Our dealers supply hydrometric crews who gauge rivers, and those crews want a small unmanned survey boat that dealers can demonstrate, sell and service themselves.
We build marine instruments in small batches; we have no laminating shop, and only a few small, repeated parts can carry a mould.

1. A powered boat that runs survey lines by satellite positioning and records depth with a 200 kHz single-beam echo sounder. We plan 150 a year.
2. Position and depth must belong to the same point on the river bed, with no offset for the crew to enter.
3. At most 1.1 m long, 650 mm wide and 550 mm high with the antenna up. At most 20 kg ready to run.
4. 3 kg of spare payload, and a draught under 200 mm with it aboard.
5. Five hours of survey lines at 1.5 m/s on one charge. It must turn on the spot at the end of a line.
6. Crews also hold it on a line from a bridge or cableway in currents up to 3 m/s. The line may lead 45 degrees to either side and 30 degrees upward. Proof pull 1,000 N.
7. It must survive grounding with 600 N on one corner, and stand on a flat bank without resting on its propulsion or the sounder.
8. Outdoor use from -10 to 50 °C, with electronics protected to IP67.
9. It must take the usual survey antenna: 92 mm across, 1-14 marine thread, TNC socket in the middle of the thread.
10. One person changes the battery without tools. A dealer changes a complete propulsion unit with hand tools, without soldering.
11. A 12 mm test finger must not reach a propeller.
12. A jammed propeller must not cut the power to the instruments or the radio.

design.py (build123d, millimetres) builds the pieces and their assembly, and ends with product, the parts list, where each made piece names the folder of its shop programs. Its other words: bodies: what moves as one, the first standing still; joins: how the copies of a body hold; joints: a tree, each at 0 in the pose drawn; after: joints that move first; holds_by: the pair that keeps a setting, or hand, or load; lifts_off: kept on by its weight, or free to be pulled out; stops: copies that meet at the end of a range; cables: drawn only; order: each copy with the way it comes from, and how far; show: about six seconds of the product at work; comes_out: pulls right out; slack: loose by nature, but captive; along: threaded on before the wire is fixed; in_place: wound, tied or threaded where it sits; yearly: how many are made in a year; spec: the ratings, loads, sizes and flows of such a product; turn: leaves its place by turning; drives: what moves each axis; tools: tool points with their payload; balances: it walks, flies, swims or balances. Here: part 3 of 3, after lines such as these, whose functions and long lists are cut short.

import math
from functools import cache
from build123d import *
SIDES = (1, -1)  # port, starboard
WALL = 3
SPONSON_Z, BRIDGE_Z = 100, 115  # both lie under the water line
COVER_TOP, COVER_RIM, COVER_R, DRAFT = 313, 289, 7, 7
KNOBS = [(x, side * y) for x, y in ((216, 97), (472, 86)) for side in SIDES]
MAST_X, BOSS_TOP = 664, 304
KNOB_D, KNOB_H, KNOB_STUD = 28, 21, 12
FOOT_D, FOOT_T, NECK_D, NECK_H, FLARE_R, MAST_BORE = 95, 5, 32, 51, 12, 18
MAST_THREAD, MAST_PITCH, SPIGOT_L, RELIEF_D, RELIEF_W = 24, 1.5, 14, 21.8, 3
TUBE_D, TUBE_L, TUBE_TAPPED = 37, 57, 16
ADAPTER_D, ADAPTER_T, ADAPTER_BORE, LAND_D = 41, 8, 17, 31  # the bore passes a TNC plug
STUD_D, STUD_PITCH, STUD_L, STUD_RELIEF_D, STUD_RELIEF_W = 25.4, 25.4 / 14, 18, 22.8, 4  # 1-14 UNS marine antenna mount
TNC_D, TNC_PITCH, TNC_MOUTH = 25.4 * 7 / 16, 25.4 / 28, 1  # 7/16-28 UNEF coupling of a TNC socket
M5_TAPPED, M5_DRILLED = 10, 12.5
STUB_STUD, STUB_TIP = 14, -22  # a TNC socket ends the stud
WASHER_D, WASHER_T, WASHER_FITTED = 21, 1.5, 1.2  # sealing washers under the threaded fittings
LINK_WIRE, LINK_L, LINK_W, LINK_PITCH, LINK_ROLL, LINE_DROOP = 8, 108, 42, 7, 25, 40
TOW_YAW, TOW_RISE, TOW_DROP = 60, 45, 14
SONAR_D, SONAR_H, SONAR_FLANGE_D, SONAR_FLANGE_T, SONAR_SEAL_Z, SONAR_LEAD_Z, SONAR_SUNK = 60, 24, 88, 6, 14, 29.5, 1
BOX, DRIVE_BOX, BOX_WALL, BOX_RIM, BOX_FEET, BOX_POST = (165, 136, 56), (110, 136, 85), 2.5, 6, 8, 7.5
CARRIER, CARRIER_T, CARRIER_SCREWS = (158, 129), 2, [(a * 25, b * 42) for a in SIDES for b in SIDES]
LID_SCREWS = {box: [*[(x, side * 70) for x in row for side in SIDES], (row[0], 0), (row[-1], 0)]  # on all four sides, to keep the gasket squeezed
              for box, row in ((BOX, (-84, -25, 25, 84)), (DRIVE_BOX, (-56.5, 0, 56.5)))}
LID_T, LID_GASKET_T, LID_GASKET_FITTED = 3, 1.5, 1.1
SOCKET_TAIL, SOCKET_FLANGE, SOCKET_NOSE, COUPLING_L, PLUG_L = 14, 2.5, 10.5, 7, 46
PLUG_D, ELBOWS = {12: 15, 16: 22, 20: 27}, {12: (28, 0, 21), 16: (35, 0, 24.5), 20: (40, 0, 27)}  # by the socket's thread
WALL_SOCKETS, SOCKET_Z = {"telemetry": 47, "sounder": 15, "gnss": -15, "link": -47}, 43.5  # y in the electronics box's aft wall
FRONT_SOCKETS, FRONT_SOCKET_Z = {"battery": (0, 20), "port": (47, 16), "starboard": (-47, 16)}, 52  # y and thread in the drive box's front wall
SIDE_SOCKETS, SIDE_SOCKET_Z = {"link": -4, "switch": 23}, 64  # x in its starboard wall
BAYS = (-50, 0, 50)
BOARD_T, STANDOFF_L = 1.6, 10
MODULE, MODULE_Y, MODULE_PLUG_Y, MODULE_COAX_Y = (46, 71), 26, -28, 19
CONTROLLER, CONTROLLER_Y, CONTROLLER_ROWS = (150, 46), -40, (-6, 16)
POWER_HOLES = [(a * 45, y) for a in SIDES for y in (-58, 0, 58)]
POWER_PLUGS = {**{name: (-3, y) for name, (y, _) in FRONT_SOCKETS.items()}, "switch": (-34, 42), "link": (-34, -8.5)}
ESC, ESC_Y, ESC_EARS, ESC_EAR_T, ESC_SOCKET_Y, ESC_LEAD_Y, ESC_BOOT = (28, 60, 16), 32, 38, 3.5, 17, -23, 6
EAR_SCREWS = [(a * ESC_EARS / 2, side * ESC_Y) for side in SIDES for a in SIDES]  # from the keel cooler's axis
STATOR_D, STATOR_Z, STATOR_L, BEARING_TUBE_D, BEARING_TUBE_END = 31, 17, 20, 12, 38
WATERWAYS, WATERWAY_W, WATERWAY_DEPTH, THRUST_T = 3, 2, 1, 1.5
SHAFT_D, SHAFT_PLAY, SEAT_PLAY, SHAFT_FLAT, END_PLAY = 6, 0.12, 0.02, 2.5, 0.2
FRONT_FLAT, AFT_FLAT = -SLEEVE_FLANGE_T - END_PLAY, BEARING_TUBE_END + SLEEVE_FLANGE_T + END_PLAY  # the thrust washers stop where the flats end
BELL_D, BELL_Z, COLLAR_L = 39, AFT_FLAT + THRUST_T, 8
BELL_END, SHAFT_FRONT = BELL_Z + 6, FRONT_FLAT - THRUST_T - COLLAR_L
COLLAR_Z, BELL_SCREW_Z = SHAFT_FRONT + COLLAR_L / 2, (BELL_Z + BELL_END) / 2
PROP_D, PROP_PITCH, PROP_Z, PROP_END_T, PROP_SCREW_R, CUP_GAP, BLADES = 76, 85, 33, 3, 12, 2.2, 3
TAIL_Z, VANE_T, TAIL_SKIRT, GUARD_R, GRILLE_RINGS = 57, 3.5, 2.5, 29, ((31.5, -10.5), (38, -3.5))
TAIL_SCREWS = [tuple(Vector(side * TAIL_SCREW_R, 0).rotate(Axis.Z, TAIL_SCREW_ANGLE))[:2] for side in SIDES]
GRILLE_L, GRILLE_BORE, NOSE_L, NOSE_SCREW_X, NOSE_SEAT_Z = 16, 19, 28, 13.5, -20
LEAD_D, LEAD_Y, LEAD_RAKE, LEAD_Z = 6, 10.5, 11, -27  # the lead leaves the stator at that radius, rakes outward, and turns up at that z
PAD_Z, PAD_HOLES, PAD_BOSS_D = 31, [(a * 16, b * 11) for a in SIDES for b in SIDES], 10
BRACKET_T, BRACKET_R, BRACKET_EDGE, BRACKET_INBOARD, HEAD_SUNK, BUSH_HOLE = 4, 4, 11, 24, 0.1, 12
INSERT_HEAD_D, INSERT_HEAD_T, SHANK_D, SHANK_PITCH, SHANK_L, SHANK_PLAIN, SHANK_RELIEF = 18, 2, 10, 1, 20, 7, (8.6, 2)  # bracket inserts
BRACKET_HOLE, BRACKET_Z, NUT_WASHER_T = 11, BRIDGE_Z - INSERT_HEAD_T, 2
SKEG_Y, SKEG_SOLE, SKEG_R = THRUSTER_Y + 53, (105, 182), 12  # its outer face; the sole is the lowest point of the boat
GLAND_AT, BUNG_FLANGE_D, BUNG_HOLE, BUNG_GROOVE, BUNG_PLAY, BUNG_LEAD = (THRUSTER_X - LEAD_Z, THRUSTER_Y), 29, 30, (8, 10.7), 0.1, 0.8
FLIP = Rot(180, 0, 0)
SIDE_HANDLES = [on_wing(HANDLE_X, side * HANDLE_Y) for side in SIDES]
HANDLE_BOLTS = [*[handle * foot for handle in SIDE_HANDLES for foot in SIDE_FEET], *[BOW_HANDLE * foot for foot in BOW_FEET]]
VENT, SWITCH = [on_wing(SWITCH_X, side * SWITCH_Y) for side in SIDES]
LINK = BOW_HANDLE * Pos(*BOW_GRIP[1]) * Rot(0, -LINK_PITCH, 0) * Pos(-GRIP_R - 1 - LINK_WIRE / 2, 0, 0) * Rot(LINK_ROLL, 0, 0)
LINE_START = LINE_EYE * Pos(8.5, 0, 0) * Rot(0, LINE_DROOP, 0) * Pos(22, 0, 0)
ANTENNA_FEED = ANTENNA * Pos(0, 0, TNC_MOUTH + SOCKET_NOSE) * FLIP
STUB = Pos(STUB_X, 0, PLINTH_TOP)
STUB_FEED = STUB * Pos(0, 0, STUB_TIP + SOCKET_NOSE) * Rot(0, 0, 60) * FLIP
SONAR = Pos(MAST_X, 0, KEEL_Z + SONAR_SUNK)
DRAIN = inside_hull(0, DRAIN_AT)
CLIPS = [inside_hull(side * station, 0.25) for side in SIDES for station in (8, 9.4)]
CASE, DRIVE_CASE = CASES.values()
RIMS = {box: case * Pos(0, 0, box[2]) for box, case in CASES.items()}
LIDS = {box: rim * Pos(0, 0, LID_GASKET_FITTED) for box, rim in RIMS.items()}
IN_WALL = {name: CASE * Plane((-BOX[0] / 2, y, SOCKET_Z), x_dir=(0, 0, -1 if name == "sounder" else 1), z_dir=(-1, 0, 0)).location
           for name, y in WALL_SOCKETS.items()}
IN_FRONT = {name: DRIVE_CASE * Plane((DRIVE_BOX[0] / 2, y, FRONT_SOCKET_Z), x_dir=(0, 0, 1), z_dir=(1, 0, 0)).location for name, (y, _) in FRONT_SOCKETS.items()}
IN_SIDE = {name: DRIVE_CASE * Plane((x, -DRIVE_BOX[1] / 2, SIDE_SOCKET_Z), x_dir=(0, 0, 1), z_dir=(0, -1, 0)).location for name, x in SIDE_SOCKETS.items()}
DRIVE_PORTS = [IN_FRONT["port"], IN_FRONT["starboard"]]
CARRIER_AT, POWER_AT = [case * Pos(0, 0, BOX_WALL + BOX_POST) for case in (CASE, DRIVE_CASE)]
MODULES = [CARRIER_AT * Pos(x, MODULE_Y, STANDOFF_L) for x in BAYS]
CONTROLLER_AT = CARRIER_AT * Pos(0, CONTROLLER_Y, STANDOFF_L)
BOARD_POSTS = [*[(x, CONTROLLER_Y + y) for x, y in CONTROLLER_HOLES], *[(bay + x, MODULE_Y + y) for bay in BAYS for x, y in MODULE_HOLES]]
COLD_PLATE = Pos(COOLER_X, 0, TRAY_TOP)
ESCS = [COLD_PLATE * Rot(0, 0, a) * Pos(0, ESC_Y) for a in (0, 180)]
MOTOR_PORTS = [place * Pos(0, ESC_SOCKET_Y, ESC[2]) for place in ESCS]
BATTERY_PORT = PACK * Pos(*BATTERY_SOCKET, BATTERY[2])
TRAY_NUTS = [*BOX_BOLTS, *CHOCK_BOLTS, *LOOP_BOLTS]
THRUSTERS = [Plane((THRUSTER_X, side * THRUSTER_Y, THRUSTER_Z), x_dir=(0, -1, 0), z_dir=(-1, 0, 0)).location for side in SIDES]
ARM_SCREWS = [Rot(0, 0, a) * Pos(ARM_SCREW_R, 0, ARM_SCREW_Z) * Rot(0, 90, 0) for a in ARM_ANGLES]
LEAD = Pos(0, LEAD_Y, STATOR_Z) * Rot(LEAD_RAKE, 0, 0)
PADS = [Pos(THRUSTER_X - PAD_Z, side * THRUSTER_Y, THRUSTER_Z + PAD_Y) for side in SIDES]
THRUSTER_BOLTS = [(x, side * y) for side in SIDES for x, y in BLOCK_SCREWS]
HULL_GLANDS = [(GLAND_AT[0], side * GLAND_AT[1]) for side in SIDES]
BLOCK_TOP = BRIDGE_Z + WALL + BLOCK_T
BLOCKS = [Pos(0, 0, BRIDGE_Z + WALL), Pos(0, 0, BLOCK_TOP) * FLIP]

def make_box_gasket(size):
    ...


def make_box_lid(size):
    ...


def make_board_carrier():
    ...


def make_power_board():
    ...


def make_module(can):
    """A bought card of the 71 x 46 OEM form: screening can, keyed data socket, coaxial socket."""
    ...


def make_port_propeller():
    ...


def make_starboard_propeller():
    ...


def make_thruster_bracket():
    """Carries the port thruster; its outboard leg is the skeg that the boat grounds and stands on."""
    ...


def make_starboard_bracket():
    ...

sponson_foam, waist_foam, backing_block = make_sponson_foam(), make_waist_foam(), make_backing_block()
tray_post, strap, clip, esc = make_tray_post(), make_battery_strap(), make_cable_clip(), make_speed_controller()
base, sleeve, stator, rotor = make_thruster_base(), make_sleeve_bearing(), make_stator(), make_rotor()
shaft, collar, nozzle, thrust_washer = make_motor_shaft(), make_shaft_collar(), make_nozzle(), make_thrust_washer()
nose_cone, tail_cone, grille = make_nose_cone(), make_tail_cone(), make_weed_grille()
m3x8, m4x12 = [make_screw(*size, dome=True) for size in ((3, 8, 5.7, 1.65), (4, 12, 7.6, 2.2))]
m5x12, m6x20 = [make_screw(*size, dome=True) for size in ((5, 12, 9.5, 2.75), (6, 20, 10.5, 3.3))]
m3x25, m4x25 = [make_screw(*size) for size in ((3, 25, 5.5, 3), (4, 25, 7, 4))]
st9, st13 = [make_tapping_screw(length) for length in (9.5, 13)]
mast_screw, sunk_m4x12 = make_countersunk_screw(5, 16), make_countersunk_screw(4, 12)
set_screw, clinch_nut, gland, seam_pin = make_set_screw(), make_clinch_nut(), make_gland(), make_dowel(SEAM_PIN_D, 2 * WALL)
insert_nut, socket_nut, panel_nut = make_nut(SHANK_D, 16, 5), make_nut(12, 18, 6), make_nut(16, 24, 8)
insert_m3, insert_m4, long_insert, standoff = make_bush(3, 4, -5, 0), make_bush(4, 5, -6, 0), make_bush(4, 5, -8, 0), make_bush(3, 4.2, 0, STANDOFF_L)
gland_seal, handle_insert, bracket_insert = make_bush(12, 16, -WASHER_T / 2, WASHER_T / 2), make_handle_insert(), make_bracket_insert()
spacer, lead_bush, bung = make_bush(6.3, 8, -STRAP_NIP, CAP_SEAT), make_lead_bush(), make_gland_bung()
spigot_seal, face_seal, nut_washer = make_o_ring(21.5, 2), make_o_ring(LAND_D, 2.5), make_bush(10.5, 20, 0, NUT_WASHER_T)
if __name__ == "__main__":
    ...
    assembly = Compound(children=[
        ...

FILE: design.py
        MODULES[0] * make_module((30, 30, 3)),  # Radio modem-1
        MODULES[1] * make_module((36, 32, 11)),  # Echo sounder-1
        MODULES[2] * make_module((38, 34, 4)),  # RTK receiver-1
        CARRIER_AT * make_board_carrier(),  # Board carrier-1
        *[CARRIER_AT * Pos(*p, CARRIER_T) * st9 for p in CARRIER_SCREWS],  # Carrier screw
        *[CARRIER_AT * Pos(*p) * standoff for p in BOARD_POSTS],  # Board standoff
        *[CARRIER_AT * Pos(*p, STANDOFF_L + BOARD_T) * m3x8 for p in BOARD_POSTS],  # Board screw
        RIMS[BOX] * make_box_gasket(BOX),  # Box gasket-1
        RIMS[DRIVE_BOX] * make_box_gasket(DRIVE_BOX),  # Drive box gasket-1
        LIDS[BOX] * make_box_lid(BOX),  # Box lid-1
        LIDS[DRIVE_BOX] * make_box_lid(DRIVE_BOX),  # Drive box lid-1
        *[lid * Pos(*p, LID_T) * st13 for box, lid in LIDS.items() for p in LID_SCREWS[box]],  # Lid screw
        POWER_AT * make_power_board(),  # Power board-1
        *[POWER_AT * Pos(*p, BOARD_T) * st9 for p in POWER_HOLES],  # Power board screw
        *[place * esc for place in ESCS],  # Speed controller
        *[COLD_PLATE * Pos(*p, ESC_EAR_T) * m4x12 for p in EAR_SCREWS],  # Ear screw
        *[place * backing_block for place in BLOCKS],  # Backing block
        *[Pos(*p, BRIDGE_Z) * bracket_insert for p in THRUSTER_BOLTS],  # Bracket insert
        *[Pos(*p, BLOCK_TOP) * nut_washer for p in THRUSTER_BOLTS],  # Insert washer
        *[Pos(*p, BLOCK_TOP + NUT_WASHER_T) * insert_nut for p in THRUSTER_BOLTS],  # Insert nut
        *[Pos(*p, BRACKET_Z) * bung for p in HULL_GLANDS],  # Gland bung
        *[Pos(*p, BRACKET_Z + sum(BUNG_GROOVE) / 2) * spigot_seal for p in HULL_GLANDS],  # Bung O-ring
        *[Pos(*p, BLOCK_TOP + WASHER_FITTED) * gland for p in HULL_GLANDS],  # Hull gland
        *[Pos(*p, BLOCK_TOP + WASHER_FITTED / 2) * gland_seal for p in HULL_GLANDS],  # Gland seal
        *[place * base for place in THRUSTERS],  # Thruster base
        *[place * end * sleeve for place in THRUSTERS for end in (Location(), Pos(0, 0, BEARING_TUBE_END) * FLIP)],  # Sleeve bearing
        *[place * Pos(0, 0, z) * thrust_washer for place in THRUSTERS for z in (FRONT_FLAT - THRUST_T, AFT_FLAT)],  # Thrust washer
        *[place * stator for place in THRUSTERS],  # Motor stator
        *[place * rotor for place in THRUSTERS],  # Motor rotor
        *[place * shaft for place in THRUSTERS],  # Motor shaft
        *[place * Pos(0, 0, COLLAR_Z) * collar for place in THRUSTERS],  # Shaft collar
        *[place * Pos(0, -SHAFT_FLAT - 4, z) * Rot(90, 0, 0) * set_screw for place in THRUSTERS for z in (COLLAR_Z, BELL_SCREW_Z)],  # Set screw, thread lock
        THRUSTERS[0] * make_port_propeller(),  # Port propeller-1
        THRUSTERS[1] * make_starboard_propeller(),  # Starboard propeller-1
        *[place * Pos(side * PROP_SCREW_R, 0, BELL_END + PROP_END_T) * m3x8 for place in THRUSTERS for side in SIDES],  # Hub screw, thread lock
        *[place * nozzle for place in THRUSTERS],  # Nozzle
        *[place * arm * st9 for place in THRUSTERS for arm in ARM_SCREWS],  # Arm screw
        *[place * tail_cone for place in THRUSTERS],  # Tail cone
        *[place * Pos(*p, TAIL_Z) * insert_m3 for place in THRUSTERS for p in TAIL_SCREWS],  # Tail insert
        *[place * Pos(*p, TAIL_Z + VANE_T) * m3x8 for place in THRUSTERS for p in TAIL_SCREWS],  # Tail screw, thread lock
        *[place * grille for place in THRUSTERS],  # Weed grille
        *[place * nose_cone for place in THRUSTERS],  # Nose cone
        *[place * Pos(side * NOSE_SCREW_X, 0, 0) * FLIP * insert_m3 for place in THRUSTERS for side in SIDES],  # Base insert
        *[place * Pos(side * NOSE_SCREW_X, 0, NOSE_SEAT_Z) * FLIP * m3x25 for place in THRUSTERS for side in SIDES],  # Nose screw, thread lock
        Location() * make_thruster_bracket(),  # Thruster bracket-1
        Location() * make_starboard_bracket(),  # Starboard bracket-1
        *[Pos(*p, BRACKET_Z - BRACKET_T) * lead_bush for p in HULL_GLANDS],  # Lead bush
        *[place * Pos(*p) * long_insert for place in PADS for p in PAD_HOLES],  # Nozzle insert
        *[place * Pos(*p, BRACKET_T - HEAD_SUNK) * sunk_m4x12 for place in PADS for p in PAD_HOLES],  # Nozzle screw, thread lock
        *[Pos(*p, BRACKET_Z - BRACKET_T) * FLIP * m5x12 for p in THRUSTER_BOLTS],  # Bracket screw, thread lock
    ])


# ---- Harness
def spot(place, x=0.0, y=0.0, z=0.0):
    return (place * Pos(x, y, z)).position


def way_of(place, x=0, y=0, z=1):
    return list(spot(place, x, y, z) - place.position)


def lead(d, finish, *corners):
    """A cable along straights between its corners, each rounded to a radius of 3.2 diameters."""
    corners = [Vector(p) for p in corners]
    ways = [(b - a).normalized() for a, b in zip(corners, corners[1:])]
    through = [(corners[0], ways[0])]
    for corner, before, after in zip(corners[1:], ways, ways[1:]):
        reach = 3.2 * d * math.tan(math.radians(before.get_angle(after)) / 2)
        through += [(corner - before * reach, before), (corner + after * reach, after)]
    through.append((corners[-1], ways[-1]))
    return {"d": d, "finish": finish, "through": [["hull", list(p), list(way)] for p, way in through]}


def on_board(name, pin=0.0):
    return spot(POWER_AT * Pos(pin, 0), *POWER_PLUGS[name], BOARD_T)


def arch(d, finish, start, end, z):
    """Up from one end and down to the other, level at that height."""
    return lead(d, finish, start, (start.X, start.Y, z), (end.X, end.Y, z), end)


def from_elbow(place, run, pin=0.0):
    """Out of a small angled plug and straight on."""
    return [spot(place * Pos(*ELBOWS[12]), x, pin) for x in (0, run)]


def front_plug(name):
    return spot(IN_FRONT[name], *ELBOWS[FRONT_SOCKETS[name][1]])


def tail(port, x=0.0, y=0.0):
    return spot(port, x, y, -SOCKET_TAIL)


def pigtail(d, finish, start, socket, *by):
    """From the tail of a wall socket, level past the points by, and down to a board."""
    return lead(d, finish, start, *[(p.X, p.Y, start.Z) for p in (*by, socket)], socket)


def phase_lead(k):
    place, plug, top = THRUSTERS[k], spot(MOTOR_PORTS[k], z=PLUG_L), BLOCK_TOP + 54
    turn = spot(place, 0, LEAD_Y + (STATOR_Z - LEAD_Z) * math.tan(math.radians(LEAD_RAKE)), LEAD_Z)
    return lead(LEAD_D, "black rubber", spot(place * LEAD), turn, (*HULL_GLANDS[k], top), (plug.X, plug.Y, top), plug)


def pwm_lead(k):
    """From the link socket to the signal poles of a drive socket."""
    start, end = tail(IN_SIDE["link"], -1, 3 * SIDES[k]), tail(DRIVE_PORTS[k], 6)
    return lead(2, "white rubber", start, (start.X, end.Y, start.Z), (end.X - 20, end.Y, start.Z), end - Vector(8, 0), end)


def clipped(k):
    """Forward through the two clips of one side."""
    return sorted((spot(place, x, 0, 5.5) for place in CLIPS[2 * k:2 * k + 2] for x in (14, -14)), key=lambda p: p.X)


def copies(name, first, last=None):
    return [f"{name}-{k}" for k in (range(first, last + 1) if last else range(1, first + 1))]


def put(names, way=None, travel=40):
    step = {"put": [names] if isinstance(names, str) else names}
    return {**step, "from": list(way), "travel": travel} if way else step


def thread(male, d, pitch, start, end):
    return {"male": male, "d": d, "pitch": pitch, "from": list(start), "to": list(end)}


def made(folder, material, finish, **more):
    return {"folder": folder, "material": material, "finish": finish, **more}


def bought(name, material, finish, grams, **more):
    return {"bought": name, "material": material, "finish": finish, "grams": grams, **more}


def panel_socket(name, grams, mount, coupling, pitch):
    return bought(name, "PA6", BLACK, grams, threads=[thread(True, mount, 1.5, (0, 0, 0), (0, 0, -SOCKET_TAIL)),
                                                     thread(True, coupling, pitch, (0, 0, SOCKET_FLANGE), (0, 0, SOCKET_NOSE))])


def lead_plug(name, grams, coupling, pitch):
    return bought(name, "PA6", BLACK, grams, threads=[thread(False, coupling, pitch, (0, 0, SOCKET_NOSE - COUPLING_L), (0, 0, SOCKET_NOSE))])


UP, DOWN, FORE, AFT, PORT, STARBOARD = (0, 0, 1), (0, 0, -1), (1, 0, 0), (-1, 0, 0), (0, 1, 0), (0, -1, 0)
BRACKETS = ("Thruster bracket-1", "Starboard bracket-1")
HANDS, POLES = ("Port", "Starboard"), ((3.6, "red rubber"), (-3.6, "black rubber"))

def thruster_steps(k):
    """The stator's bare lead is drawn through the base; grommet, bung and gland are slid on to it, and its plug is fitted, all on the bench.
    Grille and bracket are slit, and go on and off over the finished lead. At the hull the plug goes first, up through the backing block's bore."""
    n, name, port = k + 1, HANDS[k].lower(), MOTOR_PORTS[k].position
    return [
        {"group": f"{name} rotor", "steps": [
            put(f"Motor shaft-{n}"), put(f"Thrust washer-{2 * n}", AFT), put(f"Motor rotor-{n}", AFT), put(f"Set screw, thread lock-{2 * n}", DOWN)]},
        {"group": f"{name} duct", "steps": [put(f"Nozzle-{n}"), put(copies("Nozzle insert", 4 * n - 3, 4 * n), UP), put(copies("Tail insert", 2 * n - 1, 2 * n), AFT)]},
        {"group": f"{name} bung", "steps": [put(f"Gland bung-{n}"), put(f"Bung O-ring-{n}", UP), put(f"Gland seal-{n}", UP), put(f"Hull gland-{n}", UP)]},
        {"group": f"{name} thruster", "steps": [
            put(f"Thruster base-{n}"), put(copies("Base insert", 2 * n - 1, 2 * n), FORE), put(f"Sleeve bearing-{2 * n - 1}", FORE),
            put(f"Motor stator-{n}", AFT), put(f"Sleeve bearing-{2 * n}", AFT), put(f"@{name} rotor", AFT, 60), put(f"Thrust washer-{2 * n - 1}", FORE),
            put(f"Shaft collar-{n}", FORE), put(f"Set screw, thread lock-{2 * n - 1}", DOWN), put(f"@{name} duct", AFT, 60),
            *[put(f"Arm screw-{4 * k + i + 1}", way_of(THRUSTERS[k] * arm)) for i, arm in enumerate(ARM_SCREWS)],
            put(f"Weed grille-{n}", FORE), put(f"Nose cone-{n}", FORE), put(copies("Nose screw, thread lock", 2 * n - 1, 2 * n), FORE, 60),
            put(BRACKETS[k], UP, 120), put(copies("Nozzle screw, thread lock", 4 * n - 3, 4 * n), UP),
            {"put": [f"Lead bush-{n}"], "path": [[0, 0, -10], [60, 0, 0]]}]},
        {"put": [f"Phase plug-{n}"], "path": [[0, 0, 60], [HULL_GLANDS[k][0] - port.X, HULL_GLANDS[k][1] - port.Y, 0], [0, 0, -200]]},
        put(f"@{name} bung", DOWN, 140), put(f"@{name} thruster", DOWN, 140), put(copies("Bracket screw, thread lock", 4 * n - 3, 4 * n), DOWN, 140),
        put(f"{HANDS[k]} propeller-1", AFT, 140), put(copies("Hub screw, thread lock", 2 * n - 1, 2 * n), AFT, 140),
        put(f"Tail cone-{n}", AFT, 140), put(copies("Tail screw, thread lock", 2 * n - 1, 2 * n), AFT, 140)]


YELLOW, BLACK, GREY = "#f5a200 plastic", "black plastic", "light grey plastic"
MOTOR = "flooded brushless outrunner motor kit 3120, sensorless, 24 V 300 W, 200 rpm/V"
SMART_ANTENNA = "multiband GNSS antenna, 92 mm radome, 1-14 marine mount with centre TNC socket, 5 V 0.3 W"
TIE_DOWN = "battery tie-down: 25 mm webbing with cam buckle, sewn to two stainless footman loops"
PLATED = {"material": "brass C360", "finish": "nickel"}
MAST_THREADS = (MAST_THREAD, MAST_PITCH)
KNOB_TURNS = 360 * (KNOB_STUD - WALL)

product = {
    "name": "Unmanned survey boat",
    "yearly": 150,
    "pieces": {
        "Hull": made("hull", "ASA", YELLOW),
        "Deck": made("deck", "ASA", YELLOW),
        "Hatch cover": made("hatch_cover", "ASA", YELLOW),
        "Hatch frame": made("hatch_frame", "ABS", GREY),
        "Hatch gasket": made("hatch_gasket", "foam", "black rubber"),  # soft closed-cell EPDM, 25 kPa at 25 %
        "Knob insert": made("knob_insert", "stainless steel 316", "stainless steel"),
        "Mast flange": made("mast_flange", "aluminium 6061-T6", "black paint",
                            threads=[thread(True, *MAST_THREADS, (0, 0, NECK_H + RELIEF_W), (0, 0, NECK_H + SPIGOT_L))]),
        "Mast tube": made("mast_tube", "aluminium 6061-T6", "#2a7fae paint",
                          threads=[thread(False, *MAST_THREADS, (0, 0, z), (0, 0, z + TUBE_TAPPED)) for z in (0, TUBE_L - TUBE_TAPPED)]),
        "Antenna adapter": made("antenna_adapter", "stainless steel 316", "stainless steel",
                                threads=[thread(True, *MAST_THREADS, (0, 0, -RELIEF_W), (0, 0, -SPIGOT_L)),
                                         thread(True, STUD_D, STUD_PITCH, (0, 0, ADAPTER_T + STUD_RELIEF_W), (0, 0, ADAPTER_T + STUD_L))]),
        "Mast backing ring": made("mast_backing_ring", "aluminium 6061-T6", "aluminium"),
        "Handle cap": made("handle_cap", "ASA", BLACK),
        "Handle backing plate": made("handle_backing_plate", "ABS", GREY),
        "Handle insert": made("handle_insert", "stainless steel 316", "stainless steel"),
        "Tow saddle": made("tow_saddle", "PA12", BLACK),
        "Aft bulkhead": made("aft_bulkhead", "ABS", GREY),
        "Fore bulkhead": made("fore_bulkhead", "ABS", GREY),
        # The flotation is rigid closed-cell polyurethane
        "Sponson foam": made("sponson_foam", "foam", "white plastic"),
        "Waist foam": made("waist_foam", "foam", "white plastic"),
        "Bow foam": made("bow_foam", "foam", "white plastic"),
        "Stern foam": made("stern_foam", "foam", "white plastic"),
        "Drain boss": made("drain_boss", "ABS", GREY),
        "Transducer well": made("transducer_well", "ABS", GREY),
        "Tray post": made("tray_post", "ABS", GREY),
        "Equipment tray": made("equipment_tray", "aluminium 5052-H32", "aluminium"),
        "Battery chock": made("battery_chock", "acetal (POM)", "white plastic"),
        "Battery pad": made("battery_pad", "rubber EPDM", "black rubber"),
        "Board carrier": made("board_carrier", "aluminium 5052-H32", "aluminium"),
        "Controller board": made("controller_board", "FR4", "green plastic"),
        "Power board": made("power_board", "FR4", "green plastic"),
        "Keel cooler": made("keel_cooler", "aluminium 6061-T6", "aluminium"),
        "Backing block": made("backing_block", "ABS", GREY),
        "Bracket insert": made("bracket_insert", "stainless steel 316", "stainless steel",
                               threads=[thread(True, SHANK_D, SHANK_PITCH, (0, 0, SHANK_PLAIN + SHANK_RELIEF[1]), (0, 0, SHANK_L)),
                                        thread(False, 5, 0.8, (0, 0, -INSERT_HEAD_T), (0, 0, M5_TAPPED - INSERT_HEAD_T))]),
        "Gland bung": made("gland_bung", "acetal (POM)", BLACK),
        # The thrusters and their mounts lie under water
        "Thruster base": made("thruster_base", "PA12", BLACK),
        "Sleeve bearing": made("sleeve_bearing", "acetal (POM)", "white plastic"),
        "Thrust washer": made("thrust_washer", "stainless steel 316", "stainless steel"),
        "Motor shaft": made("motor_shaft", "stainless steel 316", "stainless steel"),
        "Port propeller": made("port_propeller", "PA12", BLACK),
        "Starboard propeller": made("starboard_propeller", "PA12", BLACK),
        "Nozzle": made("nozzle", "ASA", BLACK),
        "Tail cone": made("tail_cone", "PA12", BLACK),
        "Nose cone": made("nose_cone", "PA12", BLACK),
        "Weed grille": made("weed_grille", "PA12", BLACK),
        "Thruster bracket": made("thruster_bracket", "aluminium 5052-H32", "aluminium"),
        "Starboard bracket": made("starboard_bracket", "aluminium 5052-H32", "aluminium"),
        "Fender": bought("EPDM edge trim profile 14 x 17 for a 6 mm flange, 2.6 m, joined to a loop", "rubber EPDM", "black rubber", 500),
        "Star knob": bought("star knob 28 mm with stainless stud M6 x 12", "PA6", BLACK, 11, threads=[thread(True, 6, 1, (0, 0, 0), (0, 0, -KNOB_STUD))]),
        "GNSS antenna": bought(SMART_ANTENNA, "ASA", "white plastic", 230, threads=[thread(False, STUD_D, STUD_PITCH, (0, 0, 0), (0, 0, STUD_L + 3)),
                                                                                    thread(True, TNC_D, TNC_PITCH, (0, 0, TNC_MOUTH), (0, 0, TNC_MOUTH + 8))]),
        "Socket cap": bought(SMART_ANTENNA, "rubber EPDM", "black rubber", 1),
        "Status lens": bought(SMART_ANTENNA, "PC", "#f08a80 plastic", 0.2),
        "Telemetry antenna": bought("low-profile 4G and 2.4 GHz antenna, M16 stud with TNC socket", "ASA", BLACK, 70,
                                    threads=[thread(True, 16, 1.5, (0, 0, 0), (0, 0, -STUB_STUD)), thread(True, TNC_D, TNC_PITCH, (0, 0, -STUB_STUD), (0, 0, STUB_TIP))]),
        "Main switch": bought("sealed latching push-button switch M16, IP67, 36 V 3 A", "PA6", BLACK, 25, threads=[thread(True, 16, 1.5, (0, 0, 0), (0, 0, -14))]),
        "Membrane vent": bought("ePTFE membrane vent M16 x 1.5, IP68", "PA6", BLACK, 5, threads=[thread(True, 16, 1.5, (0, 0, 0), (0, 0, -12))]),
        "Sealing washer": bought("EPDM sealing washer 16 x 21 x 1.5", "rubber EPDM", "black rubber", 0.3),
        "Side handle": bought("kayak carrying handle, ribbed rubber on eyeleted webbing, 3 kN, 170 mm", "rubber EPDM", "black rubber", 50),
        "Bow handle": bought("kayak carrying handle, ribbed rubber on eyeleted webbing, 3 kN, 210 mm", "rubber EPDM", "black rubber", 60),
        "Handle spacer": bought("stainless spacer 6.3 x 8 x 10", "stainless steel 316", "stainless steel", 1.5),
        "Lead bush": bought("push-in rubber cable grommet 6 x 12", "rubber EPDM", "black rubber", 0.8),
        "Carabiner": bought("screw-gate carabiner 8 x 120, 12 kN", "stainless steel 316", "dark grey paint", 115),
        "Tow line eye": bought("spliced eye of the 5 mm polyester tow line, sleeved", "PVC", "white plastic", 6),  # polyester in a PVC sleeve
        "Drain plug": bought("drain plug M12 x 1.5 x 14", "PA6", BLACK, 4, threads=[thread(True, 12, 1.5, (0, 0, 0), (0, 0, -14))]),
        **{name: bought("EPDM sealing washer 12 x 16 x 1.5", "rubber EPDM", "black rubber", 0.2) for name in ("Drain seal", "Gland seal")},
        "Transducer": bought("echo sounder transducer 200 kHz with thermistor, 60 mm, four-hole flange", "PVC", BLACK, 450),
        "Battery": bought("lithium-ion battery 6S9P 22.2 V 40 Ah, with protection board and thermistor, 60 A, IP67 case with handle", "ABS", "#27405f plastic", 4300),
        "Battery strap": bought(TIE_DOWN, "fabric", BLACK, 30),
        "Footman loop": bought(TIE_DOWN, "stainless steel 316", "stainless steel", 7),
        "Cable clip": bought("self-adhesive cable clip 14 x 20", "PA6", BLACK, 1),
        "Electronics box": bought("flanged polycarbonate enclosure 165 x 136 x 56, drilled to order, IP67", "PC", GREY, 190),
        "Drive box": bought("flanged polycarbonate enclosure 110 x 136 x 85, drilled to order, IP67", "PC V0", GREY, 185),
        "Box lid": bought("clear lid for enclosure 165 x 136", "PC", "clear", 95),
        "Drive box lid": bought("clear lid for enclosure 110 x 136", "PC V0", "clear", 66),
        # Each socket's own sealing ring and its contacts are not drawn
        "Supply socket": panel_socket("keyed round panel connector M20, 2 poles, 40 A, IP67", 16, 20, 20, 1),
        "Supply plug": lead_plug("angled keyed round cable connector M20, 2 poles, 40 A, IP67", 32, 20, 1),
        "Battery plug": lead_plug("keyed round cable connector M20, 2 poles, 40 A, IP67", 28, 20, 1),
        "Drive socket": panel_socket("keyed round panel connector M16, 2 poles of 20 A and 2 for signals, IP67", 10, 16, 16, 1),
        "Drive plug": lead_plug("angled keyed round cable connector M16, 2 poles of 20 A and 2 for signals, IP67", 20, 16, 1),
        "Phase plug": lead_plug("keyed round cable connector M16, 3 poles, 20 A, IP67", 18, 16, 1),
        "Link socket": panel_socket("panel connector M12, A-coded, 12 poles, IP67", 8, 12, 12, 1),
        "Link plug": lead_plug("angled cable connector M12, A-coded, 12 poles, IP67", 12, 12, 1),
        "Signal socket": panel_socket("panel connector M12, A-coded, 4 poles, 4 A, IP67", 8, 12, 12, 1),
        "Signal plug": lead_plug("angled cable connector M12, A-coded, 4 poles, 4 A, IP67", 12, 12, 1),
        "Coax socket": {**panel_socket("TNC bulkhead connector, IP67", 14, 12, TNC_D, TNC_PITCH), **PLATED},
        "Coax plug": {**lead_plug("angled TNC cable connector, IP67", 20, TNC_D, TNC_PITCH), **PLATED},
        "Antenna plug": {**lead_plug("straight TNC cable connector with boot", 15, TNC_D, TNC_PITCH), **PLATED},
        "Box gasket": bought("foam lid gasket for enclosure 165 x 136", "foam", "black rubber", 2),
        "Drive box gasket": bought("foam lid gasket for enclosure 110 x 136", "foam", "black rubber", 2),
        "Radio modem": bought("4G and 2.4 GHz telemetry and remote control radio module 71 x 46, 5 V 2.5 W", "FR4", "#1d4f8c plastic", 30),
        "Echo sounder": bought("single-beam echo sounder module 200 kHz 71 x 46, 5 V 3 W", "FR4", "#1d4f8c plastic", 55),
        "RTK receiver": bought("RTK GNSS receiver module 71 x 46, 5 V 1.5 W", "FR4", "#1d4f8c plastic", 30),
        "Speed controller": bought("reversible sensorless brushless speed controller (ESC), 26 V 35 A, base-cooled, potted to IP67 with lead and M16 socket",
                                   "aluminium 6061-T6", "#b02020 paint", 75,
                                   threads=[thread(True, 16, 1, *[(0, ESC_SOCKET_Y, ESC[2] + z) for z in (SOCKET_FLANGE, SOCKET_NOSE)])]),
        "Motor stator": bought(MOTOR, "electrical steel M270-35A", "#2f6b3c paint", 85),  # wound and potted
        "Motor rotor": bought(MOTOR, "stainless steel 430", "stainless steel", 75,
                              threads=[*[thread(False, 3, 0.5, (s * PROP_SCREW_R, 0, BELL_END), (s * PROP_SCREW_R, 0, BELL_Z)) for s in SIDES],
                                       thread(False, 4, 0.7, (0, -BELL_D / 2, BELL_SCREW_Z), (0, -SHAFT_FLAT, BELL_SCREW_Z))]),
        "Shaft collar": bought("shaft collar DIN 705 A 6", "stainless steel 316", "stainless steel", 5, threads=[thread(False, 4, 0.7, (0, -6, 0), (0, -SHAFT_FLAT, 0))]),
        # Handle bolts take 3 N m on their spacers. Thread lock is a dry nylon patch, never a liquid, which would crack ASA
        **{name: {"bought": size, "material": "stainless steel 316", "finish": "stainless steel"} for name, size in {
            "Deck nut": "ISO4035 M16x1.5", "Clamp screw": "ISO10642 M4x12", "Tray screw": "ISO7380 M5x12", "Seam pin": "ISO2338 3x6",
            "Socket nut": "ISO4035 M12x1.5", "Drive socket nut": "ISO4035 M16x1.5", "Supply socket nut": "ISO4035 M20x1.5", "Insert nut": "ISO4035 M10x1",
            "Insert washer": "ISO7089 M10", "Clinch nut": "CLINCH M4", "Box screw": "ISO7380 M4x12", "Carrier screw": "TAPPING 2.9x9.5",
            "Chock screw": "ISO4762 M4x25", "Board standoff": "STANDOFF M3x10", "Board screw": "ISO7380 M3x8",
            "Lid screw": "TAPPING 2.9x13", "Power board screw": "TAPPING 2.9x9.5", "Cooler screw": "ISO7380 M4x12", "Loop screw": "ISO7380 M4x12",
            "Ear screw": "ISO7380 M4x12", "Set screw, thread lock": "ISO4026 M4x4", "Hub screw, thread lock": "ISO7380 M3x8", "Arm screw": "TAPPING 2.9x9.5",
            "Tail screw, thread lock": "ISO7380 M3x8", "Nose screw, thread lock": "ISO4762 M3x25",
            "Nozzle screw, thread lock": "ISO10642 M4x12", "Bracket screw, thread lock": "ISO7380 M5x12"}.items()},
        **{name: {"bought": size, "material": "stainless steel 316", "finish": "black paint"} for name, size in {
            "Mast screw, thread lock": "ISO10642 M5x16", "Handle bolt, thread lock": "ISO7380 M6x20"}.items()},
        **{name: {"bought": size} for name, size in {
            "Mast O-ring": "ORING 31x2.5", "Spigot O-ring": "ORING 21.5x2", "Bung O-ring": "ORING 21.5x2", "Transducer O-ring": "ORING 56x2.5",
            "Hull gland": "GLAND M12", "Well insert": "INSERT M4x6", "Base insert": "INSERT M3x5", "Tail insert": "INSERT M3x5",
            "Nozzle insert": "INSERT M4x8"}.items()},
    },
    "bodies": {
        "hull": ["Hull-1"],
        **{f"{hand.lower()} rotor": [f"{hand} propeller-1", f"Motor rotor-{n}", f"Motor shaft-{n}", f"Shaft collar-{n}", *copies("Thrust washer", 2 * n - 1, 2 * n),
                                     *copies("Set screw, thread lock", 2 * n - 1, 2 * n), *copies("Hub screw, thread lock", 2 * n - 1, 2 * n)] for n, hand in enumerate(HANDS, 1)},
        **{f"knob {n}": [f"Star knob-{n}"] for n in range(1, 5)},
        "hatch": ["Hatch cover-1", "Hatch frame-1"],
        "tow link": ["Carabiner-1", "Tow line eye-1"],
    },
    "joins": [
        # Toughened methacrylate on plastics, inserts and the mast ring; elastic polyurethane under rubber and foam; clips are self-adhesive.
        *[[name, "Hull-1", "glue"] for name in ("Deck-1", "Fender-1", "Aft bulkhead-1", "Fore bulkhead-1", "Transducer well-1", "Keel cooler-1", "Drain boss-1",
                                                *copies("Tray post", 2), *copies("Backing block", 2), *copies("Sponson foam", 2), *copies("Cable clip", 4),
                                                *copies("Bracket insert", 8))],
        *[[name, "Hull-1", "press"] for name in copies("Seam pin", 2)],
        *[[name, "Deck-1", "glue"] for name in ("Fender-1", "Fore bulkhead-1", "Hatch gasket-1", "Mast backing ring-1", *copies("Knob insert", 4))],
        *[[name, "Deck-1", "glue"] for name in ("Tow saddle-1", *copies("Handle backing plate", 2), *copies("Handle insert", 6))],
        *[[name, "Fore bulkhead-1", "glue"] for name in ("Bow foam-1", *copies("Waist foam", 2))],
        *[[name, "Aft bulkhead-1", "glue"] for name in ("Stern foam-1", *copies("Backing block", 2))],
        ["Hatch frame-1", "Hatch cover-1", "glue"],
        *[[f"Handle insert-{2 * k + n}", name, "glue"] for k, name in enumerate((*copies("Handle backing plate", 2), "Tow saddle-1")) for n in (1, 2)],
        ["Battery pad-1", "Equipment tray-1", "glue"],
        *[[name, "Battery-1", "tie"] for name in copies("Battery strap", 2)],  # buckled over the battery
        ["Tow line eye-1", "Carabiner-1", "linked"],
        # Nuts and standoffs are self-clinching: the sheet flows into their undercut
        *[[name, "Equipment tray-1", "press"] for name in copies("Clinch nut", len(TRAY_NUTS))],
        *[[name, "Board carrier-1", "press"] for name in copies("Board standoff", len(BOARD_POSTS))],
        # The brass inserts are knurled and melted in
        *[[name, "Transducer well-1", "press"] for name in copies("Well insert", 4)],
        *[[f"Tail insert-{k + 1}", f"Nozzle-{k // 2 + 1}", "press"] for k in range(4)],
        *[[f"Base insert-{k + 1}", f"Thruster base-{k // 2 + 1}", "press"] for k in range(4)],
        *[[f"Nozzle insert-{k + 1}", f"Nozzle-{k // 4 + 1}", "press"] for k in range(8)],
        # The sleeves are pressed home; the thrust washers trap their flanges.
        *[[f"Sleeve bearing-{k + 1}", f"Thruster base-{k // 2 + 1}", "press"] for k in range(4)],
        *[[f"Motor stator-{n}", f"Thruster base-{n}", "glue"] for n in (1, 2)],
        *[[f"Lead bush-{n}", name, "press"] for n, name in enumerate(BRACKETS, 1)],
    ],
    "joints": [
        *[{"name": f"{hand.lower()} propeller", "type": "hinge", "on": "hull", "moves": f"{hand.lower()} rotor",
           "at": list(spot(place, z=BEARING_TUBE_END / 2)), "axis": list(FORE)} for hand, place in zip(HANDS, THRUSTERS)],
        *[{"name": f"knob {n}", "type": "screw", "on": "hull", "moves": f"knob {n}", "at": [*p, COVER_TOP], "axis": list(UP), "pitch": 1,
           "range": [0, KNOB_TURNS], "comes_out": True} for n, p in enumerate(KNOBS, 1)],
        # The range ends under the loosened knobs; with them out, the cover lifts right off
        {"name": "hatch", "type": "slide", "on": "hull", "moves": "hatch", "at": [350, 0, COVER_TOP], "axis": list(UP), "range": [0, KNOB_STUD - WALL],
         "lifts_off": True, "after": {f"knob {n}": KNOB_TURNS for n in range(1, 5)}},
        # The carabiner rolls round the grip to rise (lean) and turns on its own wire to yaw (tilt): a ball where the two touch
        {"name": "tow link", "type": "ball", "on": "hull", "moves": "tow link", "at": list(spot(LINK, LINK_WIRE / 2 + 2)), "axis": list(FORE), "slack": True,
         "holds_by": "load", "range": {"tilt": [-TOW_YAW, TOW_YAW], "lean": [-TOW_DROP, TOW_RISE - LINK_PITCH], "turn": [-2 * LINK_ROLL, 0]}},
    ],
    "stops": [{"joint": "tow link.lean", "at": -TOW_DROP, "between": ["Carabiner-1", "Deck-1"]}],
    # Direct drive: at 3600 rpm a propeller takes 0.4 N m and gives about 40 N at rest.
    "drives": [{"joint": f"{hand.lower()} propeller", "by": [f"Motor stator-{n}", f"Motor rotor-{n}"], "rated": 0.5, "peak": 0.8, "speed": 3600 * 6, "brake": False}
               for n, hand in enumerate(HANDS, 1)],
    "tools": [{"on": "Transducer-1", "at": list(SONAR.position), "payload_kg": 3}],  # the sounding point; the payload is spare displacement
    # Afloat the water stands at z = 138 astern: 23 over the tunnel roofs and 45 over the blade tips. The metacentric height is 115.
    # Ashore it settles 4 degrees by the bow, on both skegs and the forefoot, with thrusters and transducer clear.
    "balances": True,
    # Rails: 22.2 V from the battery (60 A protection), by a 4 mm2 pair to the sealed drive box and on to the power board.
    #   Two drive rails, 22.2 V, each 10.5 A at rated torque and 17 A for seconds: each through its own 30 A relay, a 20 A fuse, an XT60,
    #   a drive socket and the 2.5 mm2 pair of its speed controller's lead, so that a fouled thruster takes nothing else with it.
    #   Instrument rail, 22.2 V, 0.7 A: its own 3 A fuse at the inlet, main switch on the starboard side deck.
    #   12 V, 0.16 A: a converter of its own on the instrument rail feeds both relay coils, down to 15.5 V at the battery (empty at 18).
    #   5 V, 2 A: converter on the power board, by three pairs of the link lead to the controller board and on to the three modules.
    #   The link's other six cores are relay, precharge, battery volts, drive volts and two PWM signals.
    # Motors: each has a three-core 1.3 mm2 lead through a hull gland to its speed controller, which reads back EMF (no encoder, no brake).
    #   The lead's 22 mm plug passes the backing block's 25 mm bore, so a thruster comes off whole, with gland, bung and plug.
    # Heat: at rated torque the speed controllers lose up to 14 W. They are screwed through the tray to the keel cooler, with thermal paste
    #   in both joints: 0.6 K/W to the river under way and 1 K/W at rest. The 5 W left in the drive box warm it by 18 K.
    # Sensors: GNSS antenna by coax inside the mast to the RTK receiver; transducer and its thermistor to the echo sounder;
    #   passive telemetry antenna by coax to the radio modem; inertial unit and compass on the controller board.
    #   The GNSS coax is fed up the mast, plugged into the antenna first and into the box last, so it turns freely while the antenna is screwed on.
    # Start: the controller switches the precharge on for two seconds at most, and closes the relays only if the drive rails have risen.
    # Stop: the main switch drops relays and precharge directly, the remote's stop switch or a lost link through the controller's
    #   firmware. The drive rails are then dead.
    # The XT60, XH and MMCX plugs inside the boxes are not drawn, and the data cores of each module are one white lead
    "cables": [
        arch(10, "black rubber", front_plug("battery"), spot(BATTERY_PORT, z=PLUG_L), 249),
        *[arch(7.5, "black rubber", front_plug(hand.lower()), spot(place, 0, ESC_LEAD_Y, ESC[2] + ESC_BOOT), 195) for hand, place in zip(HANDS, ESCS)],
        *[phase_lead(k) for k in range(2)],
        *[lead(2, "red rubber", *from_elbow(IN_SIDE["switch"], 22, pin), spot(SWITCH, 0, -pin, -40), spot(SWITCH, 0, -pin, -26)) for pin in (-1.25, 1.25)],
        lead(5, "grey rubber", *from_elbow(IN_SIDE["link"], 36), (260, -112, 205), *clipped(1), *from_elbow(IN_WALL["link"], 34)[::-1]),
        lead(3, "black rubber", *from_elbow(STUB_FEED, 60), (260, 112, 205), *clipped(0), *from_elbow(IN_WALL["telemetry"], 34)[::-1]),
        lead(4, "blue rubber", spot(SONAR, -12, 0, SONAR_LEAD_Z), spot(SONAR, -45, 0, SONAR_LEAD_Z), spot(SONAR, -95, WALL_SOCKETS["sounder"], SONAR_LEAD_Z),
             *from_elbow(IN_WALL["sounder"], 20)[::-1]),
        lead(3, "black rubber", spot(ANTENNA_FEED, z=PLUG_L), (MAST_X, 0, 175), (560, 0, 205), *from_elbow(IN_WALL["gnss"], 50)[::-1]),
        # Inside the drive box
        *[pigtail(d, finish, tail(IN_FRONT[name], -math.copysign(d / 2 + 0.3, pin)), on_board(name, pin))
          for name, d in (("battery", 4.5), ("port", 3.5), ("starboard", 3.5)) for pin, finish in POLES],
        *[pigtail(2, "red rubber", tail(IN_SIDE["switch"], 3, -pin), on_board("switch", pin),
                  spot(DRIVE_CASE, SIDE_SOCKETS["switch"] + pin, pin), spot(DRIVE_CASE, POWER_PLUGS["switch"][0] + pin, pin + 25)) for pin in (-1.25, 1.25)],
        pigtail(3, "grey rubber", tail(IN_SIDE["link"], 2.5), on_board("link"), spot(DRIVE_CASE, SIDE_SOCKETS["link"], -30)),
        *[pwm_lead(k) for k in range(2)],
        # Inside the electronics box
        *[pigtail(d, finish, tail(IN_WALL[name]), spot(place, 0, MODULE_COAX_Y, BOARD_T + 9), *[spot(CASE, *p) for p in by]) for place, name, d, finish, by in zip(
            MODULES, ("telemetry", "sounder", "gnss"), (3, 4, 3), ("black rubber", "blue rubber", "black rubber"), ([], [(-25, 15)], [(20, -15)]))],
        pigtail(3, "grey rubber", tail(IN_WALL["link"]), spot(CONTROLLER_AT, BAYS[0], CONTROLLER_ROWS[0], BOARD_T)),
        *[pigtail(2, "white rubber", tail(IN_WALL["link"], 3, y), spot(CONTROLLER_AT, x, CONTROLLER_ROWS[0], BOARD_T)) for x, y in zip(BAYS[1:], (2, -3))],
        *[lead(2, finish, *[spot(CONTROLLER_AT, x + pin, CONTROLLER_ROWS[1], BOARD_T + z) for z in (0, 18)],
               *[spot(place, pin, MODULE_PLUG_Y, BOARD_T + z) for z in (18, 8)])
          for x, place in zip(BAYS, MODULES) for pin, finish in ((-3, "red rubber"), (0, "white rubber"), (3, "black rubber"))],
        # The tow line, toward the cableway
        {"d": 5, "finish": "black rubber", "through": [["tow link", list(spot(LINE_START)), way_of(LINE_START, 1, 0, 0)],
                                                       ["tow link", [1135, 10, 238], [1, 0, 0]], ["tow link", [1210, 10, 256], [1, 0, 0.35]]]},
    ],
    "order": [
        put("Hull-1"),
        {"group": "well", "steps": [put("Transducer well-1"), put(copies("Well insert", 4), DOWN)]},
        put("@well", UP, 200), put([*copies("Backing block", 2), *copies("Seam pin", 2)], UP, 200),
        # Each four inserts go in screwed to a jig with the bracket's holes and a mandrel for the block's bore; their nuts take 2 N m in the wet adhesive.
        put(copies("Bracket insert", 8), DOWN, 100), put(copies("Insert washer", 8), UP, 200), put(copies("Insert nut", 8), UP, 200),
        put(copies("Sponson foam", 2), UP, 200),
        put("Drain boss-1", way_of(DRAIN)), put("Drain seal-1", way_of(DRAIN, z=-1)), put("Drain plug-1", way_of(DRAIN, z=-1)),
        *[put(f"Cable clip-{n}", way_of(place)) for n, place in enumerate(CLIPS, 1)],
        # The tray is the bonding jig of keel cooler, posts and bulkheads: the cooler's spigot and the well's pilot set it.
        # Shims at its shoulders set the bulkheads, and are drawn out when the bond has cured.
        {"group": "frame", "steps": [
            put("Equipment tray-1"), put(copies("Clinch nut", len(TRAY_NUTS)), DOWN), put("Battery pad-1", UP), put(copies("Battery chock", 2), UP),
            put(copies("Chock screw", 4), UP), put(copies("Tray post", 2), DOWN), put(copies("Tray screw", 2), UP),
            put("Keel cooler-1", DOWN), put(copies("Cooler screw", 2), UP), put("Aft bulkhead-1", AFT),
            put("Stern foam-1", AFT), put("Fore bulkhead-1", FORE), put("Bow foam-1", FORE), put(copies("Waist foam", 2), AFT)]},
        put("@frame", UP, 200),
        {"group": "towing handle", "steps": [put("Bow handle-1"), {"put": ["Carabiner-1"], "along": "Bow handle-1"}]},  # clipped on by its gate
        {"group": "deck", "steps": [
            put("Deck-1"), put([*copies("Knob insert", 4), "Mast backing ring-1", "Tow saddle-1"], DOWN, 120), put("Hatch gasket-1", UP),
            *[put(f"Handle backing plate-{n}", way_of(place, z=-1)) for n, place in enumerate(SIDE_HANDLES, 1)],
            *[put(f"Handle insert-{n}", way_of(place, z=-1)) for n, place in enumerate(HANDLE_BOLTS, 1)],
            *[put(f"Side handle-{n}", way_of(place)) for n, place in enumerate(SIDE_HANDLES, 1)], put("@towing handle", UP),
            *[put(f"{name}-{n}", way_of(place)) for n, place in enumerate(HANDLE_BOLTS, 1) for name in ("Handle cap", "Handle spacer", "Handle bolt, thread lock")],
            put("Mast O-ring-1", UP),
            *[step for n, (name, place) in enumerate((("Telemetry antenna-1", STUB), ("Main switch-1", SWITCH), ("Membrane vent-1", VENT)), 1)
              for step in (put(f"Sealing washer-{n}", way_of(place)), put(name, way_of(place)), put(f"Deck nut-{n}", way_of(place, z=-1)))],
            put("Coax plug-3", DOWN, 80),
            put("Mast flange-1", UP), put(copies("Mast screw, thread lock", 4), UP), put("Spigot O-ring-1", UP), put("Mast tube-1", UP),
            put("Spigot O-ring-2", UP), put("Antenna adapter-1", UP), put("Mast O-ring-2", UP)]},
        put("@deck", UP, 120),
        {"put": ["Fender-1"], "in_place": "wound"},  # pushed on to the flange all the way round
        # All that may need service goes in after the deck: from outside, or through the hatch.
        {"group": "antenna", "steps": [put(["GNSS antenna-1", *copies("Socket cap", 2), "Status lens-1"]), put("Antenna plug-1", DOWN)]},
        put("@antenna", UP, 80),
        {"group": "sounder head", "steps": [put("Transducer-1"), put("Transducer O-ring-1", UP)]},
        put("@sounder head", DOWN, 60), put(copies("Clamp screw", 4), DOWN),
        {"group": "carrier", "steps": [put("Board carrier-1"), put(copies("Board standoff", len(BOARD_POSTS)), DOWN)]},
        {"group": "instruments", "steps": [
            put("Electronics box-1"), put("@carrier", UP, 60), put(copies("Carrier screw", 4), UP, 60),
            put(["Controller board-1", "Radio modem-1", "Echo sounder-1", "RTK receiver-1"], UP, 60),
            put(copies("Board screw", len(BOARD_POSTS)), UP, 60),
            put([*copies("Coax socket", 2), "Link socket-1", "Signal socket-1"], AFT), put(copies("Socket nut", 4), FORE, 14),
            put("Box gasket-1", UP), put("Box lid-1", UP), put(copies("Lid screw", 10), UP)]},
        {"put": ["@instruments"], "path": [[-7, 0, 0], [0, 0, 22], [-261, 0, 0], [0, 0, 240]]}, put(copies("Box screw", 2), UP, 250),
        {"group": "power", "steps": [
            put("Drive box-1"), put("Power board-1", UP, 90), put(copies("Power board screw", 6), UP, 90),
            put(["Supply socket-1", *copies("Drive socket", 2)], FORE), put(["Supply socket nut-1", *copies("Drive socket nut", 2)], AFT, 14),
            put(["Link socket-2", "Signal socket-2"], STARBOARD), put(copies("Socket nut", 5, 6), PORT, 14),
            put("Drive box gasket-1", UP), put("Drive box lid-1", UP), put(copies("Lid screw", 11, 18), UP)]},
        put(copies("Speed controller", 2), UP, 250), put(copies("Ear screw", 4), UP, 250),
        {"put": ["@power"], "path": [[7, 0, 0], [0, 0, 30], [170, 2, 0], [0, 0, 240]]}, put(copies("Box screw", 3, 4), UP, 250),
        *thruster_steps(0), *thruster_steps(1),
        {"put": [*copies("Coax plug", 2), "Link plug-1", "Signal plug-1"], "path": [[-40, 0, 0], [0, 0, 240]]},
        {"put": ["Link plug-2", "Signal plug-2"], "path": [[0, -15, 0], [0, 0, 60], [130, 70, 0], [0, 0, 140]]},
        {"put": [*copies("Drive plug", 2), "Supply plug-1"], "path": [[9, 0, 0], [0, 0, 210]]},
        put("Battery-1", UP, 260),
        *[put([f"Battery strap-{n}", *copies("Footman loop", 2 * n - 1, 2 * n)], UP, 260) for n in (1, 2)], put(copies("Loop screw", 8), UP, 250),
        put("Battery plug-1", UP, 180),
        {"group": "cover", "steps": [put("Hatch cover-1"), put("Hatch frame-1", DOWN)]},
        put("@cover", UP), put(copies("Star knob", 4), UP),
        {"put": ["Tow line eye-1"], "in_place": "tied"},
    ],
    "show": [
        {"move": {"port propeller": 1440, "starboard propeller": -1440, "tow link.tilt": 15}, "seconds": 2, "steady": True},
        {"move": {"port propeller": 2520, "starboard propeller": -360, "tow link.tilt": 0, "tow link.lean": 15}, "seconds": 2, "steady": True},
        {"move": {"port propeller": 3960, "starboard propeller": -1800, "tow link.lean": 0}, "seconds": 2, "steady": True},
    ],
    "spec": {
        "size": [None, 550, 475], "grams": 16600,
        "volts": 22.2, "watts": 150, "run_hours": 5, "ip": 67, "use": "boat, outdoor, wet", "celsius": [-10, 50], "rpm": 3600,
        "mates": [["Antenna adapter-1", "1-14"]],
        "loads": [{"on": "Tow saddle-1", "newtons": 1000, "way": [1, 0, 0.2]},  # a brief proof pull on the tow line
                  {"on": "Thruster bracket-1", "newtons": 600, "way": [-0.5, -0.2, 1], "at": [SKEG_SOLE[1] - SKEG_R, SKEG_Y, 0]}],  # grounding on one skeg
    },
}
